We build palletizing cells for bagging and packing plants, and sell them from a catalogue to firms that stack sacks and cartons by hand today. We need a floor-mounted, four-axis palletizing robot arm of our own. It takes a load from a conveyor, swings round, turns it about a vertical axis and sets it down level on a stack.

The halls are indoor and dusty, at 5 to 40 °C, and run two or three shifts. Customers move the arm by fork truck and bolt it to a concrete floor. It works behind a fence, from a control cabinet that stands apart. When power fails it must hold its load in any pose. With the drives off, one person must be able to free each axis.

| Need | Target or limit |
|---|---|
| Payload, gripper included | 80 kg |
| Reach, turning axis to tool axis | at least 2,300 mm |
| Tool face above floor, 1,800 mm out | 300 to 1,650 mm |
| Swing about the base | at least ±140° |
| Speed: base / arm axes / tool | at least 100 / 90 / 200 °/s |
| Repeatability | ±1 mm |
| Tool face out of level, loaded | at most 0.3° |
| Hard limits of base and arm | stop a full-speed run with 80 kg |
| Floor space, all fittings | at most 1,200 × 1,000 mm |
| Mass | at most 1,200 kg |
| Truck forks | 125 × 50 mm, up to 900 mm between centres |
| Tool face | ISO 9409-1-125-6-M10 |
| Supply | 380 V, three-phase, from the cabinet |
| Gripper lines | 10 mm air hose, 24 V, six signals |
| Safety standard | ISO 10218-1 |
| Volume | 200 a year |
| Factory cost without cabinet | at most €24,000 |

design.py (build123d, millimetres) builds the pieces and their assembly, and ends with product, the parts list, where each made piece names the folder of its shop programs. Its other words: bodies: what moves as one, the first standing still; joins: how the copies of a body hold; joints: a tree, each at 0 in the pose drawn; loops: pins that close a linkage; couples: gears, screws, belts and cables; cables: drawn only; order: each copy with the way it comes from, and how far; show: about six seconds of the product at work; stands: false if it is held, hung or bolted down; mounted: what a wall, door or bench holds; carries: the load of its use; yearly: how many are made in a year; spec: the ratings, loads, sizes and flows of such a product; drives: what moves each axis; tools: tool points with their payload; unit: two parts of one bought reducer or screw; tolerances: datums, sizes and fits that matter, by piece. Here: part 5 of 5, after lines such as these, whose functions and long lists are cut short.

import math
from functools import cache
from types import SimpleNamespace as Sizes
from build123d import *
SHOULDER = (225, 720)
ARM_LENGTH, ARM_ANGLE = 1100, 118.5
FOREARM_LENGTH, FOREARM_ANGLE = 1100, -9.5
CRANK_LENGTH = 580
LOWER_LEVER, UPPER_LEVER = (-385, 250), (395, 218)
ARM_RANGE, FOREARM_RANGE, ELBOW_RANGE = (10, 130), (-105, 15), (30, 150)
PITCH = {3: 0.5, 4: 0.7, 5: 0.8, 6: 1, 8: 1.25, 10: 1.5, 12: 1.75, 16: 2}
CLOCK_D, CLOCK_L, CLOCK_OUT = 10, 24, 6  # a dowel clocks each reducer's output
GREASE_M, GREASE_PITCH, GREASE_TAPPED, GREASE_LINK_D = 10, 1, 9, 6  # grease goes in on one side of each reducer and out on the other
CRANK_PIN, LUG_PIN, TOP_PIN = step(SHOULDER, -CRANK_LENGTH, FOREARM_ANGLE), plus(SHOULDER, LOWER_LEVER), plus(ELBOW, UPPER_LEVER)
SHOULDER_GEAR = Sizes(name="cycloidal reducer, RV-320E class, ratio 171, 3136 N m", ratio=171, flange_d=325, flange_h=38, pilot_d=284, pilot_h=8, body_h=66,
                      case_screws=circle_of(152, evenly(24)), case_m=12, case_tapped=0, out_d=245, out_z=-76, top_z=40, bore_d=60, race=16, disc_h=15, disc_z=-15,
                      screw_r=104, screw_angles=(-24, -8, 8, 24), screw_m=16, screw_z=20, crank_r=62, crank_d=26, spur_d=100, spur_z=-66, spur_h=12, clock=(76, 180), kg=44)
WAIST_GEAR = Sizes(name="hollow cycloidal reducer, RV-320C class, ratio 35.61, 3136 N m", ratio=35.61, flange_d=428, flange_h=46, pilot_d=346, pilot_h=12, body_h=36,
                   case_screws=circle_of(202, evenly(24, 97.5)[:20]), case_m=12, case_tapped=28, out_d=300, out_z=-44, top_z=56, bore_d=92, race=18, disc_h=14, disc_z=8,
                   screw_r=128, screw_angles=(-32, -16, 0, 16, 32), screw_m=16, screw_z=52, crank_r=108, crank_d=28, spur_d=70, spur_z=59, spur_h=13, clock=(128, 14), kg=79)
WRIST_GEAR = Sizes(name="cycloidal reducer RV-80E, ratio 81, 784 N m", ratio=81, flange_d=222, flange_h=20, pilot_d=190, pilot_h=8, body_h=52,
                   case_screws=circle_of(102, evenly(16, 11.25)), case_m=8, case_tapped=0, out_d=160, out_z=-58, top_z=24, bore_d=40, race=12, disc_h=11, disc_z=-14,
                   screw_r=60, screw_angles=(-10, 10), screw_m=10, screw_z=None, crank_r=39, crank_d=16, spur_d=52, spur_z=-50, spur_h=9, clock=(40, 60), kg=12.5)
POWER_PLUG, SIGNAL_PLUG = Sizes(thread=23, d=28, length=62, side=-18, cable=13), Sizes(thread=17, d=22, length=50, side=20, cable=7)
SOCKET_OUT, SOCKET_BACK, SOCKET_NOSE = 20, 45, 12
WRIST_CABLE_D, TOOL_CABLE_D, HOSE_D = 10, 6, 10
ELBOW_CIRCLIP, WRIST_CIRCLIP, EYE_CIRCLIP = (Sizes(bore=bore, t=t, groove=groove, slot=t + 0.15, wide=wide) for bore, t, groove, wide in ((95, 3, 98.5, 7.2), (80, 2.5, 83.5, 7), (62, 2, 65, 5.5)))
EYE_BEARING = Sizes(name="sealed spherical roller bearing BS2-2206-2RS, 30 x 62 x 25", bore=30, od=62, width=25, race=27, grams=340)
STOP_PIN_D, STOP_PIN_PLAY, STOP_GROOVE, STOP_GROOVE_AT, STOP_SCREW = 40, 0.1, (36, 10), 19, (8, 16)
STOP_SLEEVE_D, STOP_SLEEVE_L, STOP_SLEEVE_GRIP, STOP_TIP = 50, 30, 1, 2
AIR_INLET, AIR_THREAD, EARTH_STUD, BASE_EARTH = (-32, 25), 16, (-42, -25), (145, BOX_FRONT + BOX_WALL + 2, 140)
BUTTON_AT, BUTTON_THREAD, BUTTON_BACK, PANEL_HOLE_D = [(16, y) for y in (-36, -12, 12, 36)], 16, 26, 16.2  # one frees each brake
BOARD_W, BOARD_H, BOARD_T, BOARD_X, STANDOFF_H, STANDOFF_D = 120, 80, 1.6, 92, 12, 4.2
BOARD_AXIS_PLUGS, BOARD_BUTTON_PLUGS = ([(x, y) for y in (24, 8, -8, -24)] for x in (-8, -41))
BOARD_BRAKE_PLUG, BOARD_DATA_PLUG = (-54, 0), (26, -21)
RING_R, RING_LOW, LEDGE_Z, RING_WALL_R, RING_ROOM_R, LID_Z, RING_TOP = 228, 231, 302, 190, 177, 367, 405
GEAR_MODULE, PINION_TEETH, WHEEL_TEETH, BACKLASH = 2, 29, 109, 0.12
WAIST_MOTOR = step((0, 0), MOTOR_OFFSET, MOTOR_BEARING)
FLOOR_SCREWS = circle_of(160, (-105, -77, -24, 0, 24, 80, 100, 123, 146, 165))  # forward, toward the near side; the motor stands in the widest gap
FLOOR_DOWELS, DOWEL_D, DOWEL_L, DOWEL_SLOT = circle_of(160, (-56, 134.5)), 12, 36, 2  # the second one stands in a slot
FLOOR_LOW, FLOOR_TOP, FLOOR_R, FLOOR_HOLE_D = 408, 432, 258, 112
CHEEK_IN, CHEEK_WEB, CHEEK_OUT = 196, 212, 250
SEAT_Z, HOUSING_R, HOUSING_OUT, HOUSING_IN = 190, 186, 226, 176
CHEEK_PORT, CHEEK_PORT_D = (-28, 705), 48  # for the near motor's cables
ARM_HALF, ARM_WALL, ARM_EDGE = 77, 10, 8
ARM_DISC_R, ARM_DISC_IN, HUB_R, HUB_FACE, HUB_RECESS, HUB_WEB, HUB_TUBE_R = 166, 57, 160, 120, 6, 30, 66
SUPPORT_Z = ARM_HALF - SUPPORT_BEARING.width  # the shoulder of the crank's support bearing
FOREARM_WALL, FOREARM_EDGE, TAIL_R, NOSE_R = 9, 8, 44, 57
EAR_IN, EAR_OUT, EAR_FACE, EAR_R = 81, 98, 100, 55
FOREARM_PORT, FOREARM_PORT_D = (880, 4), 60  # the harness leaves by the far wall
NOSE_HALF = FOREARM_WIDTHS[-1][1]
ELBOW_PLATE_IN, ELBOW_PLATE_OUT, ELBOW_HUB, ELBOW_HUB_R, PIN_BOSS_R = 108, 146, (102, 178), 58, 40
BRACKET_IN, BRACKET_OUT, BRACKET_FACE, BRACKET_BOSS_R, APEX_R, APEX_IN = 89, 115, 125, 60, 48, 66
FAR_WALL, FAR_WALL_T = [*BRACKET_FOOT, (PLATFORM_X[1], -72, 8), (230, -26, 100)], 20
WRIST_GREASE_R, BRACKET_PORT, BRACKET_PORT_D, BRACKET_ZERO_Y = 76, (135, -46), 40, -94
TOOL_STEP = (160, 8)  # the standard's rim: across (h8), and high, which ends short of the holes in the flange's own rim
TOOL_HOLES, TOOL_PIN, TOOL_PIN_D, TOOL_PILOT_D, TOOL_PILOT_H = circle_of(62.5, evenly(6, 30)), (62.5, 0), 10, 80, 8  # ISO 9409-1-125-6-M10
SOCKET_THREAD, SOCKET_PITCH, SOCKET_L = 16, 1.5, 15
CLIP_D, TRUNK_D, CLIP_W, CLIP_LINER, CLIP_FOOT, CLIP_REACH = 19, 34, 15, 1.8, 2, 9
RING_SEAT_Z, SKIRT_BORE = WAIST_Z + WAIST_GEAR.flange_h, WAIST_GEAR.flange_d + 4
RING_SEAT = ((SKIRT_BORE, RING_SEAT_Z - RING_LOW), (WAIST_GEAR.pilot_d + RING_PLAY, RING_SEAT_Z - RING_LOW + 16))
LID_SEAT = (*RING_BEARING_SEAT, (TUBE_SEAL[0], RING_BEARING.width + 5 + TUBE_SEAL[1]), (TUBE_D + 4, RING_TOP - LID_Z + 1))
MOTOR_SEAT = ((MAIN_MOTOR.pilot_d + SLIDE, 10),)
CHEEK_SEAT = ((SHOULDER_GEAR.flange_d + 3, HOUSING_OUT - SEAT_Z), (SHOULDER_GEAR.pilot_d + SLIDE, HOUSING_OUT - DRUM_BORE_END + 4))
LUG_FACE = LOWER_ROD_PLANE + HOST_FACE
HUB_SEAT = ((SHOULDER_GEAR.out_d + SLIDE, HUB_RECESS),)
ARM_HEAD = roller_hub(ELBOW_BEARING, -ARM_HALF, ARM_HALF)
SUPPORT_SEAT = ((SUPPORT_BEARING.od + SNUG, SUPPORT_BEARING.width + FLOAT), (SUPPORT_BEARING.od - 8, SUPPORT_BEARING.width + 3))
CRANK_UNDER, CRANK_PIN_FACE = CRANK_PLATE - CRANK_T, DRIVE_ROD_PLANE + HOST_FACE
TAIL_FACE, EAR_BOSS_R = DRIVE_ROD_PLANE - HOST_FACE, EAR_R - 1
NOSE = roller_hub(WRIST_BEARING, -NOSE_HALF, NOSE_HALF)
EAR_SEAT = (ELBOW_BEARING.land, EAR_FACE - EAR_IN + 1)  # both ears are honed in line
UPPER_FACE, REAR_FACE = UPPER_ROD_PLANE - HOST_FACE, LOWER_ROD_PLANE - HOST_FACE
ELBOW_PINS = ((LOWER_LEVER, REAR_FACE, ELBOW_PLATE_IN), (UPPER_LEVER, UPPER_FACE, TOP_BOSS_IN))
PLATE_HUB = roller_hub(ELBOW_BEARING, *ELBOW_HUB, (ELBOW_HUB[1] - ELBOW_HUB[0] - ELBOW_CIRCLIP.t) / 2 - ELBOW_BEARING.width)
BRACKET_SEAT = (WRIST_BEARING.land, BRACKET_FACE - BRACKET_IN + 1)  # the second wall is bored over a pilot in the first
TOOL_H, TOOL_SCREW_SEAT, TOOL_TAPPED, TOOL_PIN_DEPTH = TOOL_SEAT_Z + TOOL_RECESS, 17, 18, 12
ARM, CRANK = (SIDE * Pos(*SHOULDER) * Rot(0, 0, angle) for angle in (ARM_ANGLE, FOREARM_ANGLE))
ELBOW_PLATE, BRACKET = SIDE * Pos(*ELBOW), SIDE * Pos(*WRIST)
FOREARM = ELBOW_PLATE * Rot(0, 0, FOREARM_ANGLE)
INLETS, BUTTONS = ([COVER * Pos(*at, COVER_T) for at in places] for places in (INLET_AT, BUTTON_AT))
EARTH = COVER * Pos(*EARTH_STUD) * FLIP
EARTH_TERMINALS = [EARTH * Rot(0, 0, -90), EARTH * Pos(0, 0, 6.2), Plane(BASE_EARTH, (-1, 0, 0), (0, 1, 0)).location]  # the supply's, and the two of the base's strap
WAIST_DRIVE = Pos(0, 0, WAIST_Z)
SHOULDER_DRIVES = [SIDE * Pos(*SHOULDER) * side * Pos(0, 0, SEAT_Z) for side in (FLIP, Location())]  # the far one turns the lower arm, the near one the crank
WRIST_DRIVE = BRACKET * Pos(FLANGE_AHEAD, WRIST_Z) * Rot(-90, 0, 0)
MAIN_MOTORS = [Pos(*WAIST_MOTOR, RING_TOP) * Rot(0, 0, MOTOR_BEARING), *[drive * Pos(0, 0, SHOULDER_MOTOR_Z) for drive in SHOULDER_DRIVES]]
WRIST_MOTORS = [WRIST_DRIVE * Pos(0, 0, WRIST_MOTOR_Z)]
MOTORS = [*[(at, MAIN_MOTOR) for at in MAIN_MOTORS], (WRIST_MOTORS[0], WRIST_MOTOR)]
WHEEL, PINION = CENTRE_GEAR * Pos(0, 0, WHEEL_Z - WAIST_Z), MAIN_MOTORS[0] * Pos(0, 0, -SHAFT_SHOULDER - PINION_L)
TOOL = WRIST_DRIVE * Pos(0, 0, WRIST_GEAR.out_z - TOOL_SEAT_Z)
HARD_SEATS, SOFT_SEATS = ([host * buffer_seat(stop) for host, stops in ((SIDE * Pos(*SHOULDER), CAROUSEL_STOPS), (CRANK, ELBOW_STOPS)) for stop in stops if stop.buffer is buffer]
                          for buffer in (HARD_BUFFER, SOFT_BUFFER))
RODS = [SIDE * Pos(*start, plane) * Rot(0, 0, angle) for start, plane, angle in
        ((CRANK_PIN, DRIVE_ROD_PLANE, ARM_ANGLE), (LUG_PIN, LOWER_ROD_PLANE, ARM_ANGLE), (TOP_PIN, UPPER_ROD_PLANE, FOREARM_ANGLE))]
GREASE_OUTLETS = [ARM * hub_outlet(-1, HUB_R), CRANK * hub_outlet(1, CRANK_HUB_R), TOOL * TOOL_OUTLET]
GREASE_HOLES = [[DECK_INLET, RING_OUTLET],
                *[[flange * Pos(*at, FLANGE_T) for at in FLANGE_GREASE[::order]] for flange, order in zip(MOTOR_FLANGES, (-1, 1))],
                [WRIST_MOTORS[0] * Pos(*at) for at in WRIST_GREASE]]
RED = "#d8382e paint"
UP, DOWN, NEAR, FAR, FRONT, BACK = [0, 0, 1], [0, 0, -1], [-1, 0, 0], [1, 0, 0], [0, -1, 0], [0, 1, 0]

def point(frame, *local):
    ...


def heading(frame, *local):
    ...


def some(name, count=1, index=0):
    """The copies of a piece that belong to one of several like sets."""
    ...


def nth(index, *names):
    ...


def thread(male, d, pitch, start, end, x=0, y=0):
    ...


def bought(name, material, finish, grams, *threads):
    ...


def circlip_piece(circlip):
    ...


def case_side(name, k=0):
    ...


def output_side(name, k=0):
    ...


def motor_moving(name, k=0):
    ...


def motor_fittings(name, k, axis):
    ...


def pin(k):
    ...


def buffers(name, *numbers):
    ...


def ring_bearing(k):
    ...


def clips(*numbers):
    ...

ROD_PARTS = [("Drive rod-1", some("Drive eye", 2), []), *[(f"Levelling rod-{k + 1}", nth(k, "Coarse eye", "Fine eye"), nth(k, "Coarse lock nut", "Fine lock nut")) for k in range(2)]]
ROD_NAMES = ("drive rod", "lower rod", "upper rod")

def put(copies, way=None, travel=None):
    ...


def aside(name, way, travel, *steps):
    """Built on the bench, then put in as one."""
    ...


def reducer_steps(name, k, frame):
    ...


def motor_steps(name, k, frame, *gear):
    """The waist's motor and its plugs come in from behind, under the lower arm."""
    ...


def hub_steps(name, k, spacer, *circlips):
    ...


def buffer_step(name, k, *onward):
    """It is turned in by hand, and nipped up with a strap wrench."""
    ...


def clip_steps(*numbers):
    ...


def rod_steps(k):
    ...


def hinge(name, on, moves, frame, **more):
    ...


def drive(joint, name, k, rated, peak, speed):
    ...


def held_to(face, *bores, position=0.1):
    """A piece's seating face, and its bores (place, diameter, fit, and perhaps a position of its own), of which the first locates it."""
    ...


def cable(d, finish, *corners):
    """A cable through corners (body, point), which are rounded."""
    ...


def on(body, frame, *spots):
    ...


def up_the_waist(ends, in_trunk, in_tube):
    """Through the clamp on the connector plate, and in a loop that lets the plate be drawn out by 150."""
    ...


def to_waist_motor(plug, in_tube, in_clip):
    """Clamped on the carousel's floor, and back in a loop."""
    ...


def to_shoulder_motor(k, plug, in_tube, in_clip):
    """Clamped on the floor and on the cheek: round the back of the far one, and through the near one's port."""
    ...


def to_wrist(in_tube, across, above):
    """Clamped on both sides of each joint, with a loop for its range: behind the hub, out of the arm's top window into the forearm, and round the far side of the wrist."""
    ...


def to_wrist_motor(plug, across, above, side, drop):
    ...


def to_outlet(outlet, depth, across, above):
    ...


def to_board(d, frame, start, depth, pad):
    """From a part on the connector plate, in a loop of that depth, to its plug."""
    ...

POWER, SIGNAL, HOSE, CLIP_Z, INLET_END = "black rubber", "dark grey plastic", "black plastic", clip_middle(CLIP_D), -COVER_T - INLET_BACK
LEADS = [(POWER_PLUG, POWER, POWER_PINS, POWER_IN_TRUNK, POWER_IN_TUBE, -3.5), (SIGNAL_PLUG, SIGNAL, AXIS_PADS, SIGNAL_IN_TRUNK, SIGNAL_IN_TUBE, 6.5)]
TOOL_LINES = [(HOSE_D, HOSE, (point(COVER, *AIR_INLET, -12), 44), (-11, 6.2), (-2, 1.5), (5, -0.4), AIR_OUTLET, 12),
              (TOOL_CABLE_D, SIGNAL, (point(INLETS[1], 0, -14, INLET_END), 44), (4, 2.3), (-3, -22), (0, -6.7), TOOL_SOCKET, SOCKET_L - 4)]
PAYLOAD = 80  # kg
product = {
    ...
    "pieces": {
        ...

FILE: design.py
        "Dowel": {"bought": f"ISO2338 {DOWEL_D}x{DOWEL_L}"},
        "Standoff": {"bought": f"STANDOFF M3x{STANDOFF_H}"},
        "Earth stud": {"bought": "STUD M6x20"},
        "Earth nut": {"bought": "ISO4032 M6"},
        "Earth terminal": bought("cable lug M6, 6 mm2, tinned", "copper", "tin", 2),
        "Circlip": circlip_piece(EYE_CIRCLIP),
        "Tube seal": bought("rotary shaft seal 80 x 100 x 10, type A, nbr", "rubber NBR", "black rubber", 60),
        "Eye bolt": bought("eye bolt DIN580 M12, 340 kg, steel C15E", "forged steel C15E", RED, 163, thread(True, 12, PITCH[12], 0, -20.5)),
        "Stop sleeve": bought(f"polyurethane tube, 90 Shore A, {STOP_SLEEVE_D} x {STOP_PIN_D - STOP_SLEEVE_GRIP} x {STOP_SLEEVE_L}", "TPU", "black rubber", 27),
        "Grease nipple": bought("cone-head lubricating nipple M10x1", "zinc steel", "zinc steel", 6, thread(True, GREASE_M, GREASE_PITCH, 0, -5.5)),
        "Grease plug": bought("screw plug DIN906 M10x1, steel, hexagon socket 5", "mild steel S235", "blackened steel", 4, thread(True, GREASE_M, GREASE_PITCH, 0, -8)),
        "Power inlet": bought("heavy-duty panel connector size 10 B, 12 poles and earth, 690 V, 40 A", "aluminium", "grey paint", 260),
        "Signal inlet": bought("heavy-duty panel connector size 10 B, 42 poles, 250 V, 10 A", "aluminium", "grey paint", 220),
        "Power plug": bought("keyed motor power plug M23, 4 poles, 630 V, 30 A", "zinc", "nickel", 110, thread(False, POWER_PLUG.thread, 1, 0, -SOCKET_NOSE - 1)),
        "Signal plug": bought("keyed encoder and brake plug M17, 8 poles, 60 V, 3.6 A", "zinc", "nickel", 55, thread(False, SIGNAL_PLUG.thread, 1, 0, -SOCKET_NOSE - 1)),
        "Air bulkhead": bought("push-in bulkhead union M16x1, 10 mm tube, 10 bar", "brass", "nickel", 35, thread(True, AIR_THREAD, 1, 0, -18)),
        "Bulkhead nut": bought("panel nut M16x1", "brass", "nickel", 6, thread(False, AIR_THREAD, 1, 0, 5)),
        "Brake button": bought("panel push button 16 mm, momentary, flush, 24 V, 3 A", "stainless steel", "stainless steel", 16, thread(True, BUTTON_THREAD, 1, 0, -15)),
        "Button nut": bought("thin panel nut M16x1", "brass", "nickel", 2, thread(False, BUTTON_THREAD, 1, 0, 3)),
        "Tool socket": bought("keyed panel socket M12, 8 poles, 30 V, 2 A", "brass", "nickel", 22, thread(True, SOCKET_THREAD, SOCKET_PITCH, 0, -SOCKET_L)),
        "Socket nut": bought("panel nut M16x1.5", "brass", "nickel", 3, thread(False, SOCKET_THREAD, SOCKET_PITCH, 0, 2.8)),
        **{f"{name} edge guard": bought(f"rubber edge trim, U profile for a wall of {wall}", "rubber EPDM", "black rubber", grams) for name, wall, grams in (("Arm", ARM_WALL + 1, 25), ("Forearm", FOREARM_WALL, 32))},
        **{f"{name} {part}": bought(f"cushioned cable clamp {d} mm, long foot, M6", material, finish, share * d) for name, d in (("Cable clip", CLIP_D), ("Trunk clamp", TRUNK_D))
           for part, material, finish, share in (("band", "zinc steel", "zinc steel", 0.6), ("liner", "rubber", "black rubber", 0.15))},
        **{f"{name} grommet": bought(f"slit rubber grommet, hole {d}, wall {wall}", "rubber EPDM", "black rubber", 20)
           for name, d, wall in (("Cheek", CHEEK_PORT_D, CHEEK_WEB - CHEEK_IN), ("Forearm", FOREARM_PORT_D, FOREARM_WALL), ("Wrist", BRACKET_PORT_D, FAR_WALL_T))},
    },
    "bodies": {
        "base": ["Base-1"],
        "carousel": ["Waist ring-1", "Carousel-1", *case_side("Waist"), "Waist case O-ring-1", "Tube seal-1", "Ring bearing outer ring-2", *some("Waist ring screw", 20), *some("Lid plug", 3),
                     *some("Dowel", 2), *some("Carousel screw", len(FLOOR_SCREWS)), *some("Carousel washer", len(FLOOR_SCREWS)), "Cheek grommet-1", *buffers("Hard", 0, 1), *buffers("Soft", 0, 1),
                     *case_side("Shoulder", 0), *case_side("Shoulder", 1), *some("Shoulder case O-ring", 2), *some("Motor flange", 2),
                     *some("Flange screw", 48), *[copy for k in range(3) for copy in motor_fittings("Main", k, k)], "Lug stud-1", *some("Lug stud screw"), *some("Pin cap", 2), *pin(2), *clips(0, 1, 2, 3, 9, 10)],
        "centre gear": ["Waist input gear-1", "Centre wheel-1", *some("Wheel screw", 6), *some("Ring bearing inner ring", 2)],
        "waist rotor": [*motor_moving("Main", 0), "Main motor key-1", "Pinion-1", "Pinion washer-1", *some("Pinion screw")],
        **{name: [*motor_moving("Main", k + 1), *nth(k + 1, "Main motor key"), *nth(k, "Shoulder input gear", "Shoulder gear screw")] for k, name in enumerate(("shoulder rotor", "crank rotor"))},
        "lower arm": ["Lower arm-1", *output_side("Shoulder", 0), "Shoulder carrier O-ring-1", *some("Shoulder carrier screw", 12), "Support bearing outer ring-1", "Arm bolt-1", "Arm stud-1",
                      *some("Arm stud screw"), "Pin cap-3", *some("Elbow bearing cup", 2), *some("Elbow lip seal", 2), *some("Elbow circlip", 2), *clips(4, 5), "Arm edge guard-1",
                      "Clocking dowel-2", "Grease plug-5"],
        "crank": ["Crank-1", *output_side("Shoulder", 1), "Shoulder carrier O-ring-2", *some("Shoulder carrier screw", 12, 1), "Support bearing inner ring-1", "Counterweight-1",
                  *some("Counterweight screw", 8), *pin(0), *buffers("Hard", 2, 3), "Clocking dowel-3", "Grease plug-6"],
        "forearm": ["Forearm-1", "Elbow shaft-1", "Elbow sleeve-1", "Elbow cap-1", "Elbow spacer-1", "Plate spacer-1", "Forearm grommet-1", *some("Elbow cap screw", 3), *some("Shaft screw", 4), *some("Elbow bearing cone", 4),
                    *some("Wrist bearing cup", 2), *some("Wrist lip seal", 2), *some("Wrist circlip", 2), *pin(1), *clips(6, 7), "Forearm edge guard-1"],
        "elbow plate": ["Elbow plate-1", *some("Elbow bearing cup", 2, 1), *some("Elbow lip seal", 2, 1), "Elbow circlip-3", *pin(3), *pin(4)],
        "wrist": ["Wrist bracket-1", "Wrist shaft-1", "Wrist sleeve-1", "Wrist cap-1", "Wrist spacer-1", "Wrist grommet-1", *some("Wrist cap screw", 3), *some("Shaft screw", 4, 1), *some("Wrist bearing cone", 2), *pin(5),
                  *case_side("Wrist"), "Wrist case O-ring-1", *some("Wrist reducer screw", 16), *motor_fittings("Wrist", 0, 3),
                  "Service bracket-1", *some("Service screw", 2), "Air bulkhead-2", "Bulkhead nut-2", "Tool socket-1", "Socket nut-1", *clips(8)],
        "flange rotor": [*motor_moving("Wrist"), "Wrist motor key-1", "Wrist input gear-1", *some("Wrist gear screw")],
        "flange": ["Tool flange-1", *output_side("Wrist"), "Wrist carrier O-ring-1", *some("Tool flange screw", 6), "Clocking dowel-4", "Grease plug-7"],
        **{name: [bar, *eyes, *nuts, *some("Eye bearing outer ring", 2, k), *some("Circlip", 2, k)] for k, (name, (bar, eyes, nuts)) in enumerate(zip(ROD_NAMES, ROD_PARTS))},
    },
    "joins": [
        *[[*nth(k, "Pocket stub", other), "weld"] for k in range(2) for other in ("Pocket plate", "Fork pocket")],
        *[[eye, "Drive rod-1", "weld"] for eye in some("Drive eye", 2)],
        ["Clamp shelf-1", "Connector plate-1", "weld"],
        # The standoffs and the earth stud are self-clinching: pressed in, they stake the plate into their grooves
        *[[copy, host, "press"] for host, copies in (
            ("Base-1", ["Cable tube-1", "Clocking dowel-1"]), ("Cable tube-1", some("Tube liner", 2)), ("Connector plate-1", [*some("Standoff", 4), "Earth stud-1"]),
            ("Waist ring-1", ["Tube seal-1", *some("Dowel", 2)]), ("Waist input gear-1", some("Ring bearing inner ring", 2)), ("Crank-1", ["Support bearing inner ring-1", "Clocking dowel-3"]),
            ("Lower arm-1", [*some("Elbow bearing cup", 2), *some("Elbow lip seal", 2), "Clocking dowel-2"]), ("Elbow plate-1", [*some("Elbow bearing cup", 2, 1), *some("Elbow lip seal", 2, 1)]),
            ("Forearm-1", [*some("Wrist bearing cup", 2), *some("Wrist lip seal", 2)]), ("Tool flange-1", ["Clocking dowel-4"]), ("Waist stop pin-1", ["Stop sleeve-1"])) for copy in copies],
        *[[*buffers(name, k), "glue"] for name, seats in (("Hard", HARD_SEATS), ("Soft", SOFT_SEATS)) for k in range(len(seats))],  # bonded by their maker
        *[[f"{name} {part}-1", fork, "glue"] for name, fork in (("Elbow", "Forearm-1"), ("Wrist", "Wrist bracket-1")) for part in ("shaft", "sleeve")],
    ],
    "joints": [
        hinge("waist", "base", "carousel", WAIST_DRIVE, range=[-165, 165]),
        hinge("shoulder", "carousel", "lower arm", ARM, range=[angle - ARM_ANGLE for angle in ARM_RANGE], after={"crank": ARM_RANGE[0] - ELBOW_RANGE[0] - FOREARM_ANGLE}),
        hinge("crank", "carousel", "crank", CRANK, range=[angle - FOREARM_ANGLE for angle in FOREARM_RANGE], after={"shoulder": FOREARM_RANGE[1] + ELBOW_RANGE[0] - ARM_ANGLE}),
        hinge("elbow", "lower arm", "forearm", ELBOW_PLATE),
        hinge("elbow plate", "forearm", "elbow plate", ELBOW_PLATE * Pos(0, 0, sum(ELBOW_HUB) / 2)),
        hinge("wrist", "forearm", "wrist", BRACKET),
        hinge("flange", "wrist", "flange", WRIST_DRIVE, range=[-360, 360]),
        *[hinge(name, on, name, rod) for name, on, rod in zip(ROD_NAMES, ("crank", "carousel", "elbow plate"), RODS)],
        hinge("centre gear", "carousel", "centre gear", WHEEL),
        *[hinge(name, on, name, frame) for name, on, (frame, _) in zip(("waist rotor", "shoulder rotor", "crank rotor", "flange rotor"), ("carousel",) * 3 + ("wrist",), MOTORS)],
    ],
    "loops": [{"between": [name, link], "at": point(rod, ARM_LENGTH), "axis": NEAR} for name, link, rod in zip(ROD_NAMES, ("forearm", "elbow plate", "wrist"), RODS)],
    "couples": [
        {"follows": "centre gear", "drive": "waist", "ratio": -WAIST_GEAR.ratio, "between": ["Waist input gear-1", "Waist reducer crankshaft-1"], "unit": True},
        {"follows": "waist rotor", "drive": "centre gear", "ratio": -WHEEL_TEETH / PINION_TEETH, "between": ["Pinion-1", "Centre wheel-1"]},
        {"follows": "shoulder rotor", "drive": "shoulder", "ratio": -SHOULDER_GEAR.ratio, "between": ["Shoulder input gear-1", "Shoulder reducer crankshaft-1"], "unit": True},
        {"follows": "crank rotor", "drive": "crank", "ratio": SHOULDER_GEAR.ratio, "between": ["Shoulder input gear-2", "Shoulder reducer crankshaft-4"], "unit": True},
        {"follows": "flange rotor", "drive": "flange", "ratio": WRIST_GEAR.ratio, "between": ["Wrist input gear-1", "Wrist reducer crankshaft-1"], "unit": True},
    ],
    # Rated: the motor's torque through the gearing at 0.8, or what the reducer bears if that is less
    "drives": [drive("waist", "Main", 0, 2750, 7500, 120), drive("shoulder", "Main", 1, 3100, 7500, 100), drive("crank", "Main", 2, 3100, 7500, 100), drive("flange", "Wrist", 0, 385, 1000, 240)],
    "tools": [{"on": "Tool flange-1", "at": point(TOOL), "payload_kg": PAYLOAD}],
    # The cabinet stands apart, with four drives, the 24 V supply and a stop circuit of two channels that slows the axes, takes the torque off and lets the brakes fall. The robot works behind a fence.
    # 380 V, three phases, from each drive: power inlet, then a lead of 4 x 4 mm2 to each main motor (14 A; up to 38 A for under a second) and of 4 x 1.5 mm2 to the wrist motor (4 A, 12 A peak).
    # 24 V, 8 A, for the brakes (1.2 A each; wrist 0.8 A): each has its own output in the cabinet, and goes by signal inlet, board and signal lead. On the board it has a fuse of 2 A,
    #   and a diode with a 43 V suppressor across its coil, so that it falls in about 40 ms. With the drives off, each button on the connector plate frees its one brake while it is held;
    #   a drive that is off shorts its motor's windings, so a freed link sinks slowly.
    #   The buttons have a 24 V line of their own, from a 7 Ah battery in the cabinet that feeds nothing else.
    # 5 V, 0.4 A, and a data pair for each encoder, from the drives: signal inlet, board, signal lead. The encoders also report the windings' temperature.
    # 3.6 V, 0.2 mA, from the cell on the board: signal leads; it keeps the encoders' count of turns.
    # 24 V, 2 A, and six signals for the gripper, from the cabinet's fused tool outputs: signal inlet, tool lead, socket at the wrist. Air, 6 bar: bulkhead, hose, outlet beside that socket.
    # Earth: power inlet to the stud, a strap from there to the base, and the fourth core of each lead to its motor.
    "cables": [
        *[cable(plug.cable, finish, *up_the_waist(ends[0], trunk[0], tube[0]), *to_waist_motor(plug, tube[0], in_clip)) for plug, finish, ends, trunk, tube, in_clip in LEADS],
        *[cable(plug.cable, finish, *up_the_waist(ends[k + 1], trunk[k + 1], tube[k + 1]), *to_shoulder_motor(k, plug, tube[k + 1], in_clip)) for k in range(2)
          for plug, finish, ends, trunk, tube, in_clip in LEADS],
        *[cable(d, finish, *up_the_waist(ends[3], trunk[3], tube[3]), *to_wrist(tube[3], *in_clip), *to_wrist_motor(plug, *in_clip, side, drop))
          for (plug, finish, ends, trunk, tube, _), (d, in_clip, side, drop) in zip(LEADS, ((WRIST_CABLE_D, (-5, -0.4), -5, 48), (SIGNAL_PLUG.cable, (0, 6.5), 5, 62)))],
        *[cable(d, finish, *up_the_waist(ends, trunk, tube), *to_wrist(tube, *in_clip), *to_outlet(outlet, depth, *in_clip)) for d, finish, ends, trunk, tube, in_clip, outlet, depth in TOOL_LINES],
        to_board(8, INLETS[1], (0, 10, INLET_END), 76, BOARD_BRAKE_PLUG), to_board(7, INLETS[1], (0, 26, INLET_END), 84, BOARD_DATA_PLUG),
        *[to_board(3, button, (0, 0, -BUTTON_BACK), 43, pad) for button, pad in zip(BUTTONS, BOARD_BUTTON_PLUGS)],
        cable(4, "yellow rubber", *on("base", INLETS[0], (-8, 27, INLET_END), (-8, 27, -50)), *on("base", EARTH, (0, -41, 46), (0, -41, 3.4), (0, -14, 3.4))),
        cable(4, "yellow rubber", *on("base", EARTH_TERMINALS[1], (14, 0, 3.4), (41, 0, 3.4), (41, 0, 76)), *on("base", EARTH_TERMINALS[2], (70, 0, 3.4), (14, 0, 3.4))),
    ],
    # The leads are drawn in before the clamps are closed, and the reducers' output faces are set on liquid gasket
    # Lower arm and crank come from behind in a sling, with their dogs under the drums, and are set on the far reducer's pilot and dowel; the sling stays on the crank until the near reducer is screwed to it
    "order": [
        put("Base-1"), put("Eye bolt-1", UP, 30), put("Clocking dowel-1", UP, 30),
        put("Waist stop pin-1", UP, 140), put("Stop sleeve-1", UP, 40), put(some("Stop screw"), BACK, 25),
        *[step for k, way in enumerate((NEAR, FAR)) for step in (
            *aside(f"fork pocket {k + 1}", way, 150, put(nth(k, "Pocket plate")), put(nth(k, "Pocket stub"), way, 20), put(nth(k, "Fork pocket"), way, 20)), put(some("Pocket screw", 4, k), way, 40))],
        *aside("cable tube", UP, 100, put("Cable tube-1"), put("Tube liner-1", DOWN, 20), put("Tube liner-2", UP, 20)), *reducer_steps("Waist", 0, WAIST_DRIVE), put(some("Waist carrier screw", 15), UP, 130),
        *aside("centre gear", UP, 140, put("Waist input gear-1"), put(ring_bearing(0), DOWN, 20), put("Centre wheel-1", UP, 50), put(some("Wheel screw", 6), UP, 40), put(ring_bearing(1), UP, 20)),
        *aside("waist ring", UP, 210, put("Waist ring-1"), put("Tube seal-1", DOWN, 60), put(some("Dowel", 2), UP, 30), put(some("Lid plug", 3), UP, 20)), put(some("Waist ring screw", 20), UP, 160),
        *aside("carousel", UP, 60, put("Carousel-1"), put("Lug stud-1", NEAR, 40), put("Pin cap-2", FAR, 20), put(some("Lug stud screw"), FAR, 40)),
        put(some("Carousel washer", len(FLOOR_SCREWS)), UP, 140), put(some("Carousel screw", len(FLOOR_SCREWS)), UP, 190), put("Cheek grommet-1", NEAR, 70), *clip_steps(0, 1, 2, 3, 9, 10),
        buffer_step("Hard", 1, [-140, 0, 0], [0, 0, 600]), buffer_step("Soft", 0, [160, 0, 0], [0, 0, 300]),
        *reducer_steps("Shoulder", 0, SHOULDER_DRIVES[0]),
        {"group": "lower arm and crank", "steps": [
            put("Lower arm-1"), *hub_steps("Elbow", 0, "Elbow spacer-1", 0, 1), put("Arm bolt-1", NEAR, 30), put("Clocking dowel-2", FAR, 30), put("Arm edge guard-1", heading(ARM, 0, -1, 0), 30),
            put("Arm stud-1", FAR, 40), put("Pin cap-3", NEAR, 20), put(some("Arm stud screw"), NEAR, 190), *clip_steps(4, 5),
            *aside("crank", NEAR, 100, put("Crank-1"), put("Clocking dowel-3", NEAR, 30), buffer_step("Hard", 2), buffer_step("Hard", 3),
                   put(["Support bearing outer ring-1", "Support bearing inner ring-1"], FAR, 45))]},
        {"put": ["@lower arm and crank"], "path": [[-CLOCK_OUT - 1, 0, 0], [0, 320, 0], [0, 0, 600]]},
        *[step for k, way in enumerate((FAR, NEAR)) for step in (
            *reducer_steps("Shoulder", k, SHOULDER_DRIVES[k])[:2 * k], put(some("Shoulder carrier screw", 12, k), way, 180), put(nth(k, "Motor flange"), way, 40), put(some("Flange screw", 24, k), way, 90),
            *motor_steps("Main", k + 1, MAIN_MOTORS[k + 1], *nth(k, "Shoulder input gear", "Shoulder gear screw")))],
        *motor_steps("Main", 0, MAIN_MOTORS[0], "Pinion-1", "Pinion washer-1", *some("Pinion screw")), buffer_step("Hard", 0), buffer_step("Soft", 1),
        *aside("forearm", UP, 300, put("Forearm-1"), *hub_steps("Wrist", 0, "Wrist spacer-1", 0, 1), *clip_steps(6, 7), put("Forearm grommet-1", FAR, 30), put("Forearm edge guard-1", heading(FOREARM, 0, -1, 0), 30)),
        put("Elbow shaft-1", FAR, 290), put(some("Shaft screw", 4), FAR, 30), put("Elbow sleeve-1", NEAR, 110),
        *aside("elbow plate", NEAR, 80, put("Elbow plate-1"), *hub_steps("Elbow", 1, "Plate spacer-1", 2)), put("Elbow cap-1", NEAR, 30), put(some("Elbow cap screw", 3), NEAR, 50), *rod_steps(0),
        put("Counterweight-1", FAR, 100), put(some("Counterweight screw", 8), NEAR, 50),
        *aside("wrist", FRONT, 200, put("Wrist bracket-1"), put("Wrist grommet-1", FAR, 40), *reducer_steps("Wrist", 0, WRIST_DRIVE), put(some("Wrist reducer screw", 16), DOWN, 70),
               *motor_steps("Wrist", 0, WRIST_MOTORS[0], "Wrist input gear-1", *some("Wrist gear screw")),
               *aside("tool flange", DOWN, 20, put("Tool flange-1"), put("Clocking dowel-4", UP, 30)), put(some("Tool flange screw", 6), DOWN, 50)),
        put("Wrist shaft-1", FAR, 270), put(some("Shaft screw", 4, 1), FAR, 30), put("Wrist sleeve-1", NEAR, 70), put("Wrist cap-1", NEAR, 20), put(some("Wrist cap screw", 3), NEAR, 40),
        *aside("service bracket", FAR, 30, put("Service bracket-1"), put(["Air bulkhead-2", "Tool socket-1"], FRONT, 40), put(["Bulkhead nut-2", "Socket nut-1"], BACK, 30), *clip_steps(8)),
        put(some("Service screw", 2), FAR, 25),
        *rod_steps(1), *rod_steps(2),
        *[put(nth(k, name), heading(hole, 0, 0, 1), 20) for k, holes in enumerate(GREASE_HOLES) for name, hole in zip(("Grease nipple", "Grease plug"), holes)],
        *[put(nth(k, "Grease plug"), heading(hole, 0, 0, 1), 20) for k, hole in enumerate(GREASE_OUTLETS, len(GREASE_HOLES))],
        put("Earth terminal-3", BACK, 120), put("Earth screw-1", BACK, 120), put("Gasket-1", BACK, 40), put(some("Gasket washer", 8), BACK, 40),
        *aside("connector plate", BACK, 200, put("Connector plate-1"), put("Clamp shelf-1", FRONT, 20), put([*some("Standoff", 4), "Earth stud-1"], BACK, 30),
               put(["Power inlet-1", "Signal inlet-1", "Air bulkhead-1", *some("Brake button", 4)], BACK, 40), put(some("Inlet screw", 8), BACK, 30),
               put(["Bulkhead nut-1", *some("Button nut", 4)], FRONT, 30), put(["Earth terminal-1", "Brake and battery board-1"], FRONT, 30),
               put(["Earth nut-1", *some("Board screw", 4)], FRONT, 20), put("Earth terminal-2", FRONT, 20), put("Earth nut-2", FRONT, 20),
               put(["Trunk clamp band-1", "Trunk clamp liner-1"], UP, 60), put("Trunk clamp screw-1", UP, 20)),
        put(some("Plate screw", 8), BACK, 20),
    ],
    "show": [
        {"move": {"waist": -80, "shoulder": -30, "crank": -8}, "seconds": 1},
        {"move": {"shoulder": -58, "crank": -44}, "seconds": 0.9},
        {"move": {"shoulder": -28, "crank": -2}, "seconds": 0.8},
        {"move": {"waist": 90, "flange": -180}, "seconds": 1.7},
        {"move": {"shoulder": -78, "crank": -42}, "seconds": 0.9},
        {"move": {"shoulder": -30, "crank": -8}, "seconds": 0.8},
        {"move": {"waist": 0, "shoulder": 0, "crank": 0, "flange": 0}, "seconds": 1.1},
    ],

    "tolerances": {  # the cups' seats are drawn at the middle of P7
        "Waist ring": held_to((RING_WALL_R, 0, RING_SEAT_Z), ((0, 0, RING_SEAT_Z + 8), RING_SEAT[1][0], "JS9"), ((0, 0, LID_Z + 8), LID_SEAT[0][0], "H7"), ((*WAIST_MOTOR, RING_TOP - 5), MOTOR_SEAT[0][0], "H7")),
        "Carousel": held_to((FLOOR_HOLE_D, RING_TOP, 0), *[((*SHOULDER, side * HOUSING_IN), CHEEK_SEAT[1][0], "H7") for side in (-1, 1)], ((*LUG_PIN, LUG_FACE + 8), EYE_BEARING.bore, "H7")),
        "Lower arm": held_to((SHOULDER_GEAR.screw_r, 0, HUB_RECESS - HUB_FACE), ((0, 0, 3 - HUB_FACE), HUB_SEAT[0][0], "H7"), ((0, 0, SUPPORT_Z + 8), SUPPORT_SEAT[0][0], "H7"),
                             ((ARM_LENGTH, 0, ARM_HALF - 20), ARM_HEAD.d, "JS7")),
        "Crank": held_to((SHOULDER_GEAR.screw_r, 0, HUB_FACE - HUB_RECESS), ((0, 0, HUB_FACE - 3), HUB_SEAT[0][0], "H7"), ((-CRANK_LENGTH, 0, CRANK_PIN_FACE + 8), EYE_BEARING.bore, "H7")),
        "Forearm": held_to((EAR_R - 8, 0, -EAR_FACE), *[((0, 0, side * (EAR_FACE - 8)), EAR_SEAT[0], "H7") for side in (-1, 1)],
                           ((FOREARM_LENGTH, 0, NOSE_HALF - 20), NOSE.d, "JS7"), ((-CRANK_LENGTH, 0, TAIL_FACE - 8), EYE_BEARING.bore, "H7", 0.2)),
        "Elbow plate": held_to((ELBOW_HUB_R - 5, 0, ELBOW_HUB[1]), ((0, 0, ELBOW_HUB[1] - 20), PLATE_HUB.d, "JS7"), *[((*at, face - 8), EYE_BEARING.bore, "H7") for at, face, _ in ELBOW_PINS]),
        "Wrist bracket": held_to((BRACKET_BOSS_R - 8, 0, -BRACKET_FACE), *[((0, 0, side * BRACKET_OUT), BRACKET_SEAT[0], "H7") for side in (-1, 1)],
                                 ((*UPPER_LEVER, UPPER_FACE - 8), EYE_BEARING.bore, "H7")),
        "Tool flange": held_to((0, TOOL_STEP[0] / 2 - 6, 0), ((0, 0, TOOL_PILOT_H / 2), TOOL_PILOT_D, "H7"), ((*TOOL_PIN, TOOL_PIN_DEPTH / 2), TOOL_PIN_D, "H7")),
    },
    "carries": [{"on": ["Tool flange-1"], "newtons": round(9.81 * PAYLOAD)}],
    "stands": False,
    "mounted": ["Base-1"],
    "spec": {"grams": 980000, "volts": 380, "mates": [["Tool flange-1", "PCD 125"]]},
}
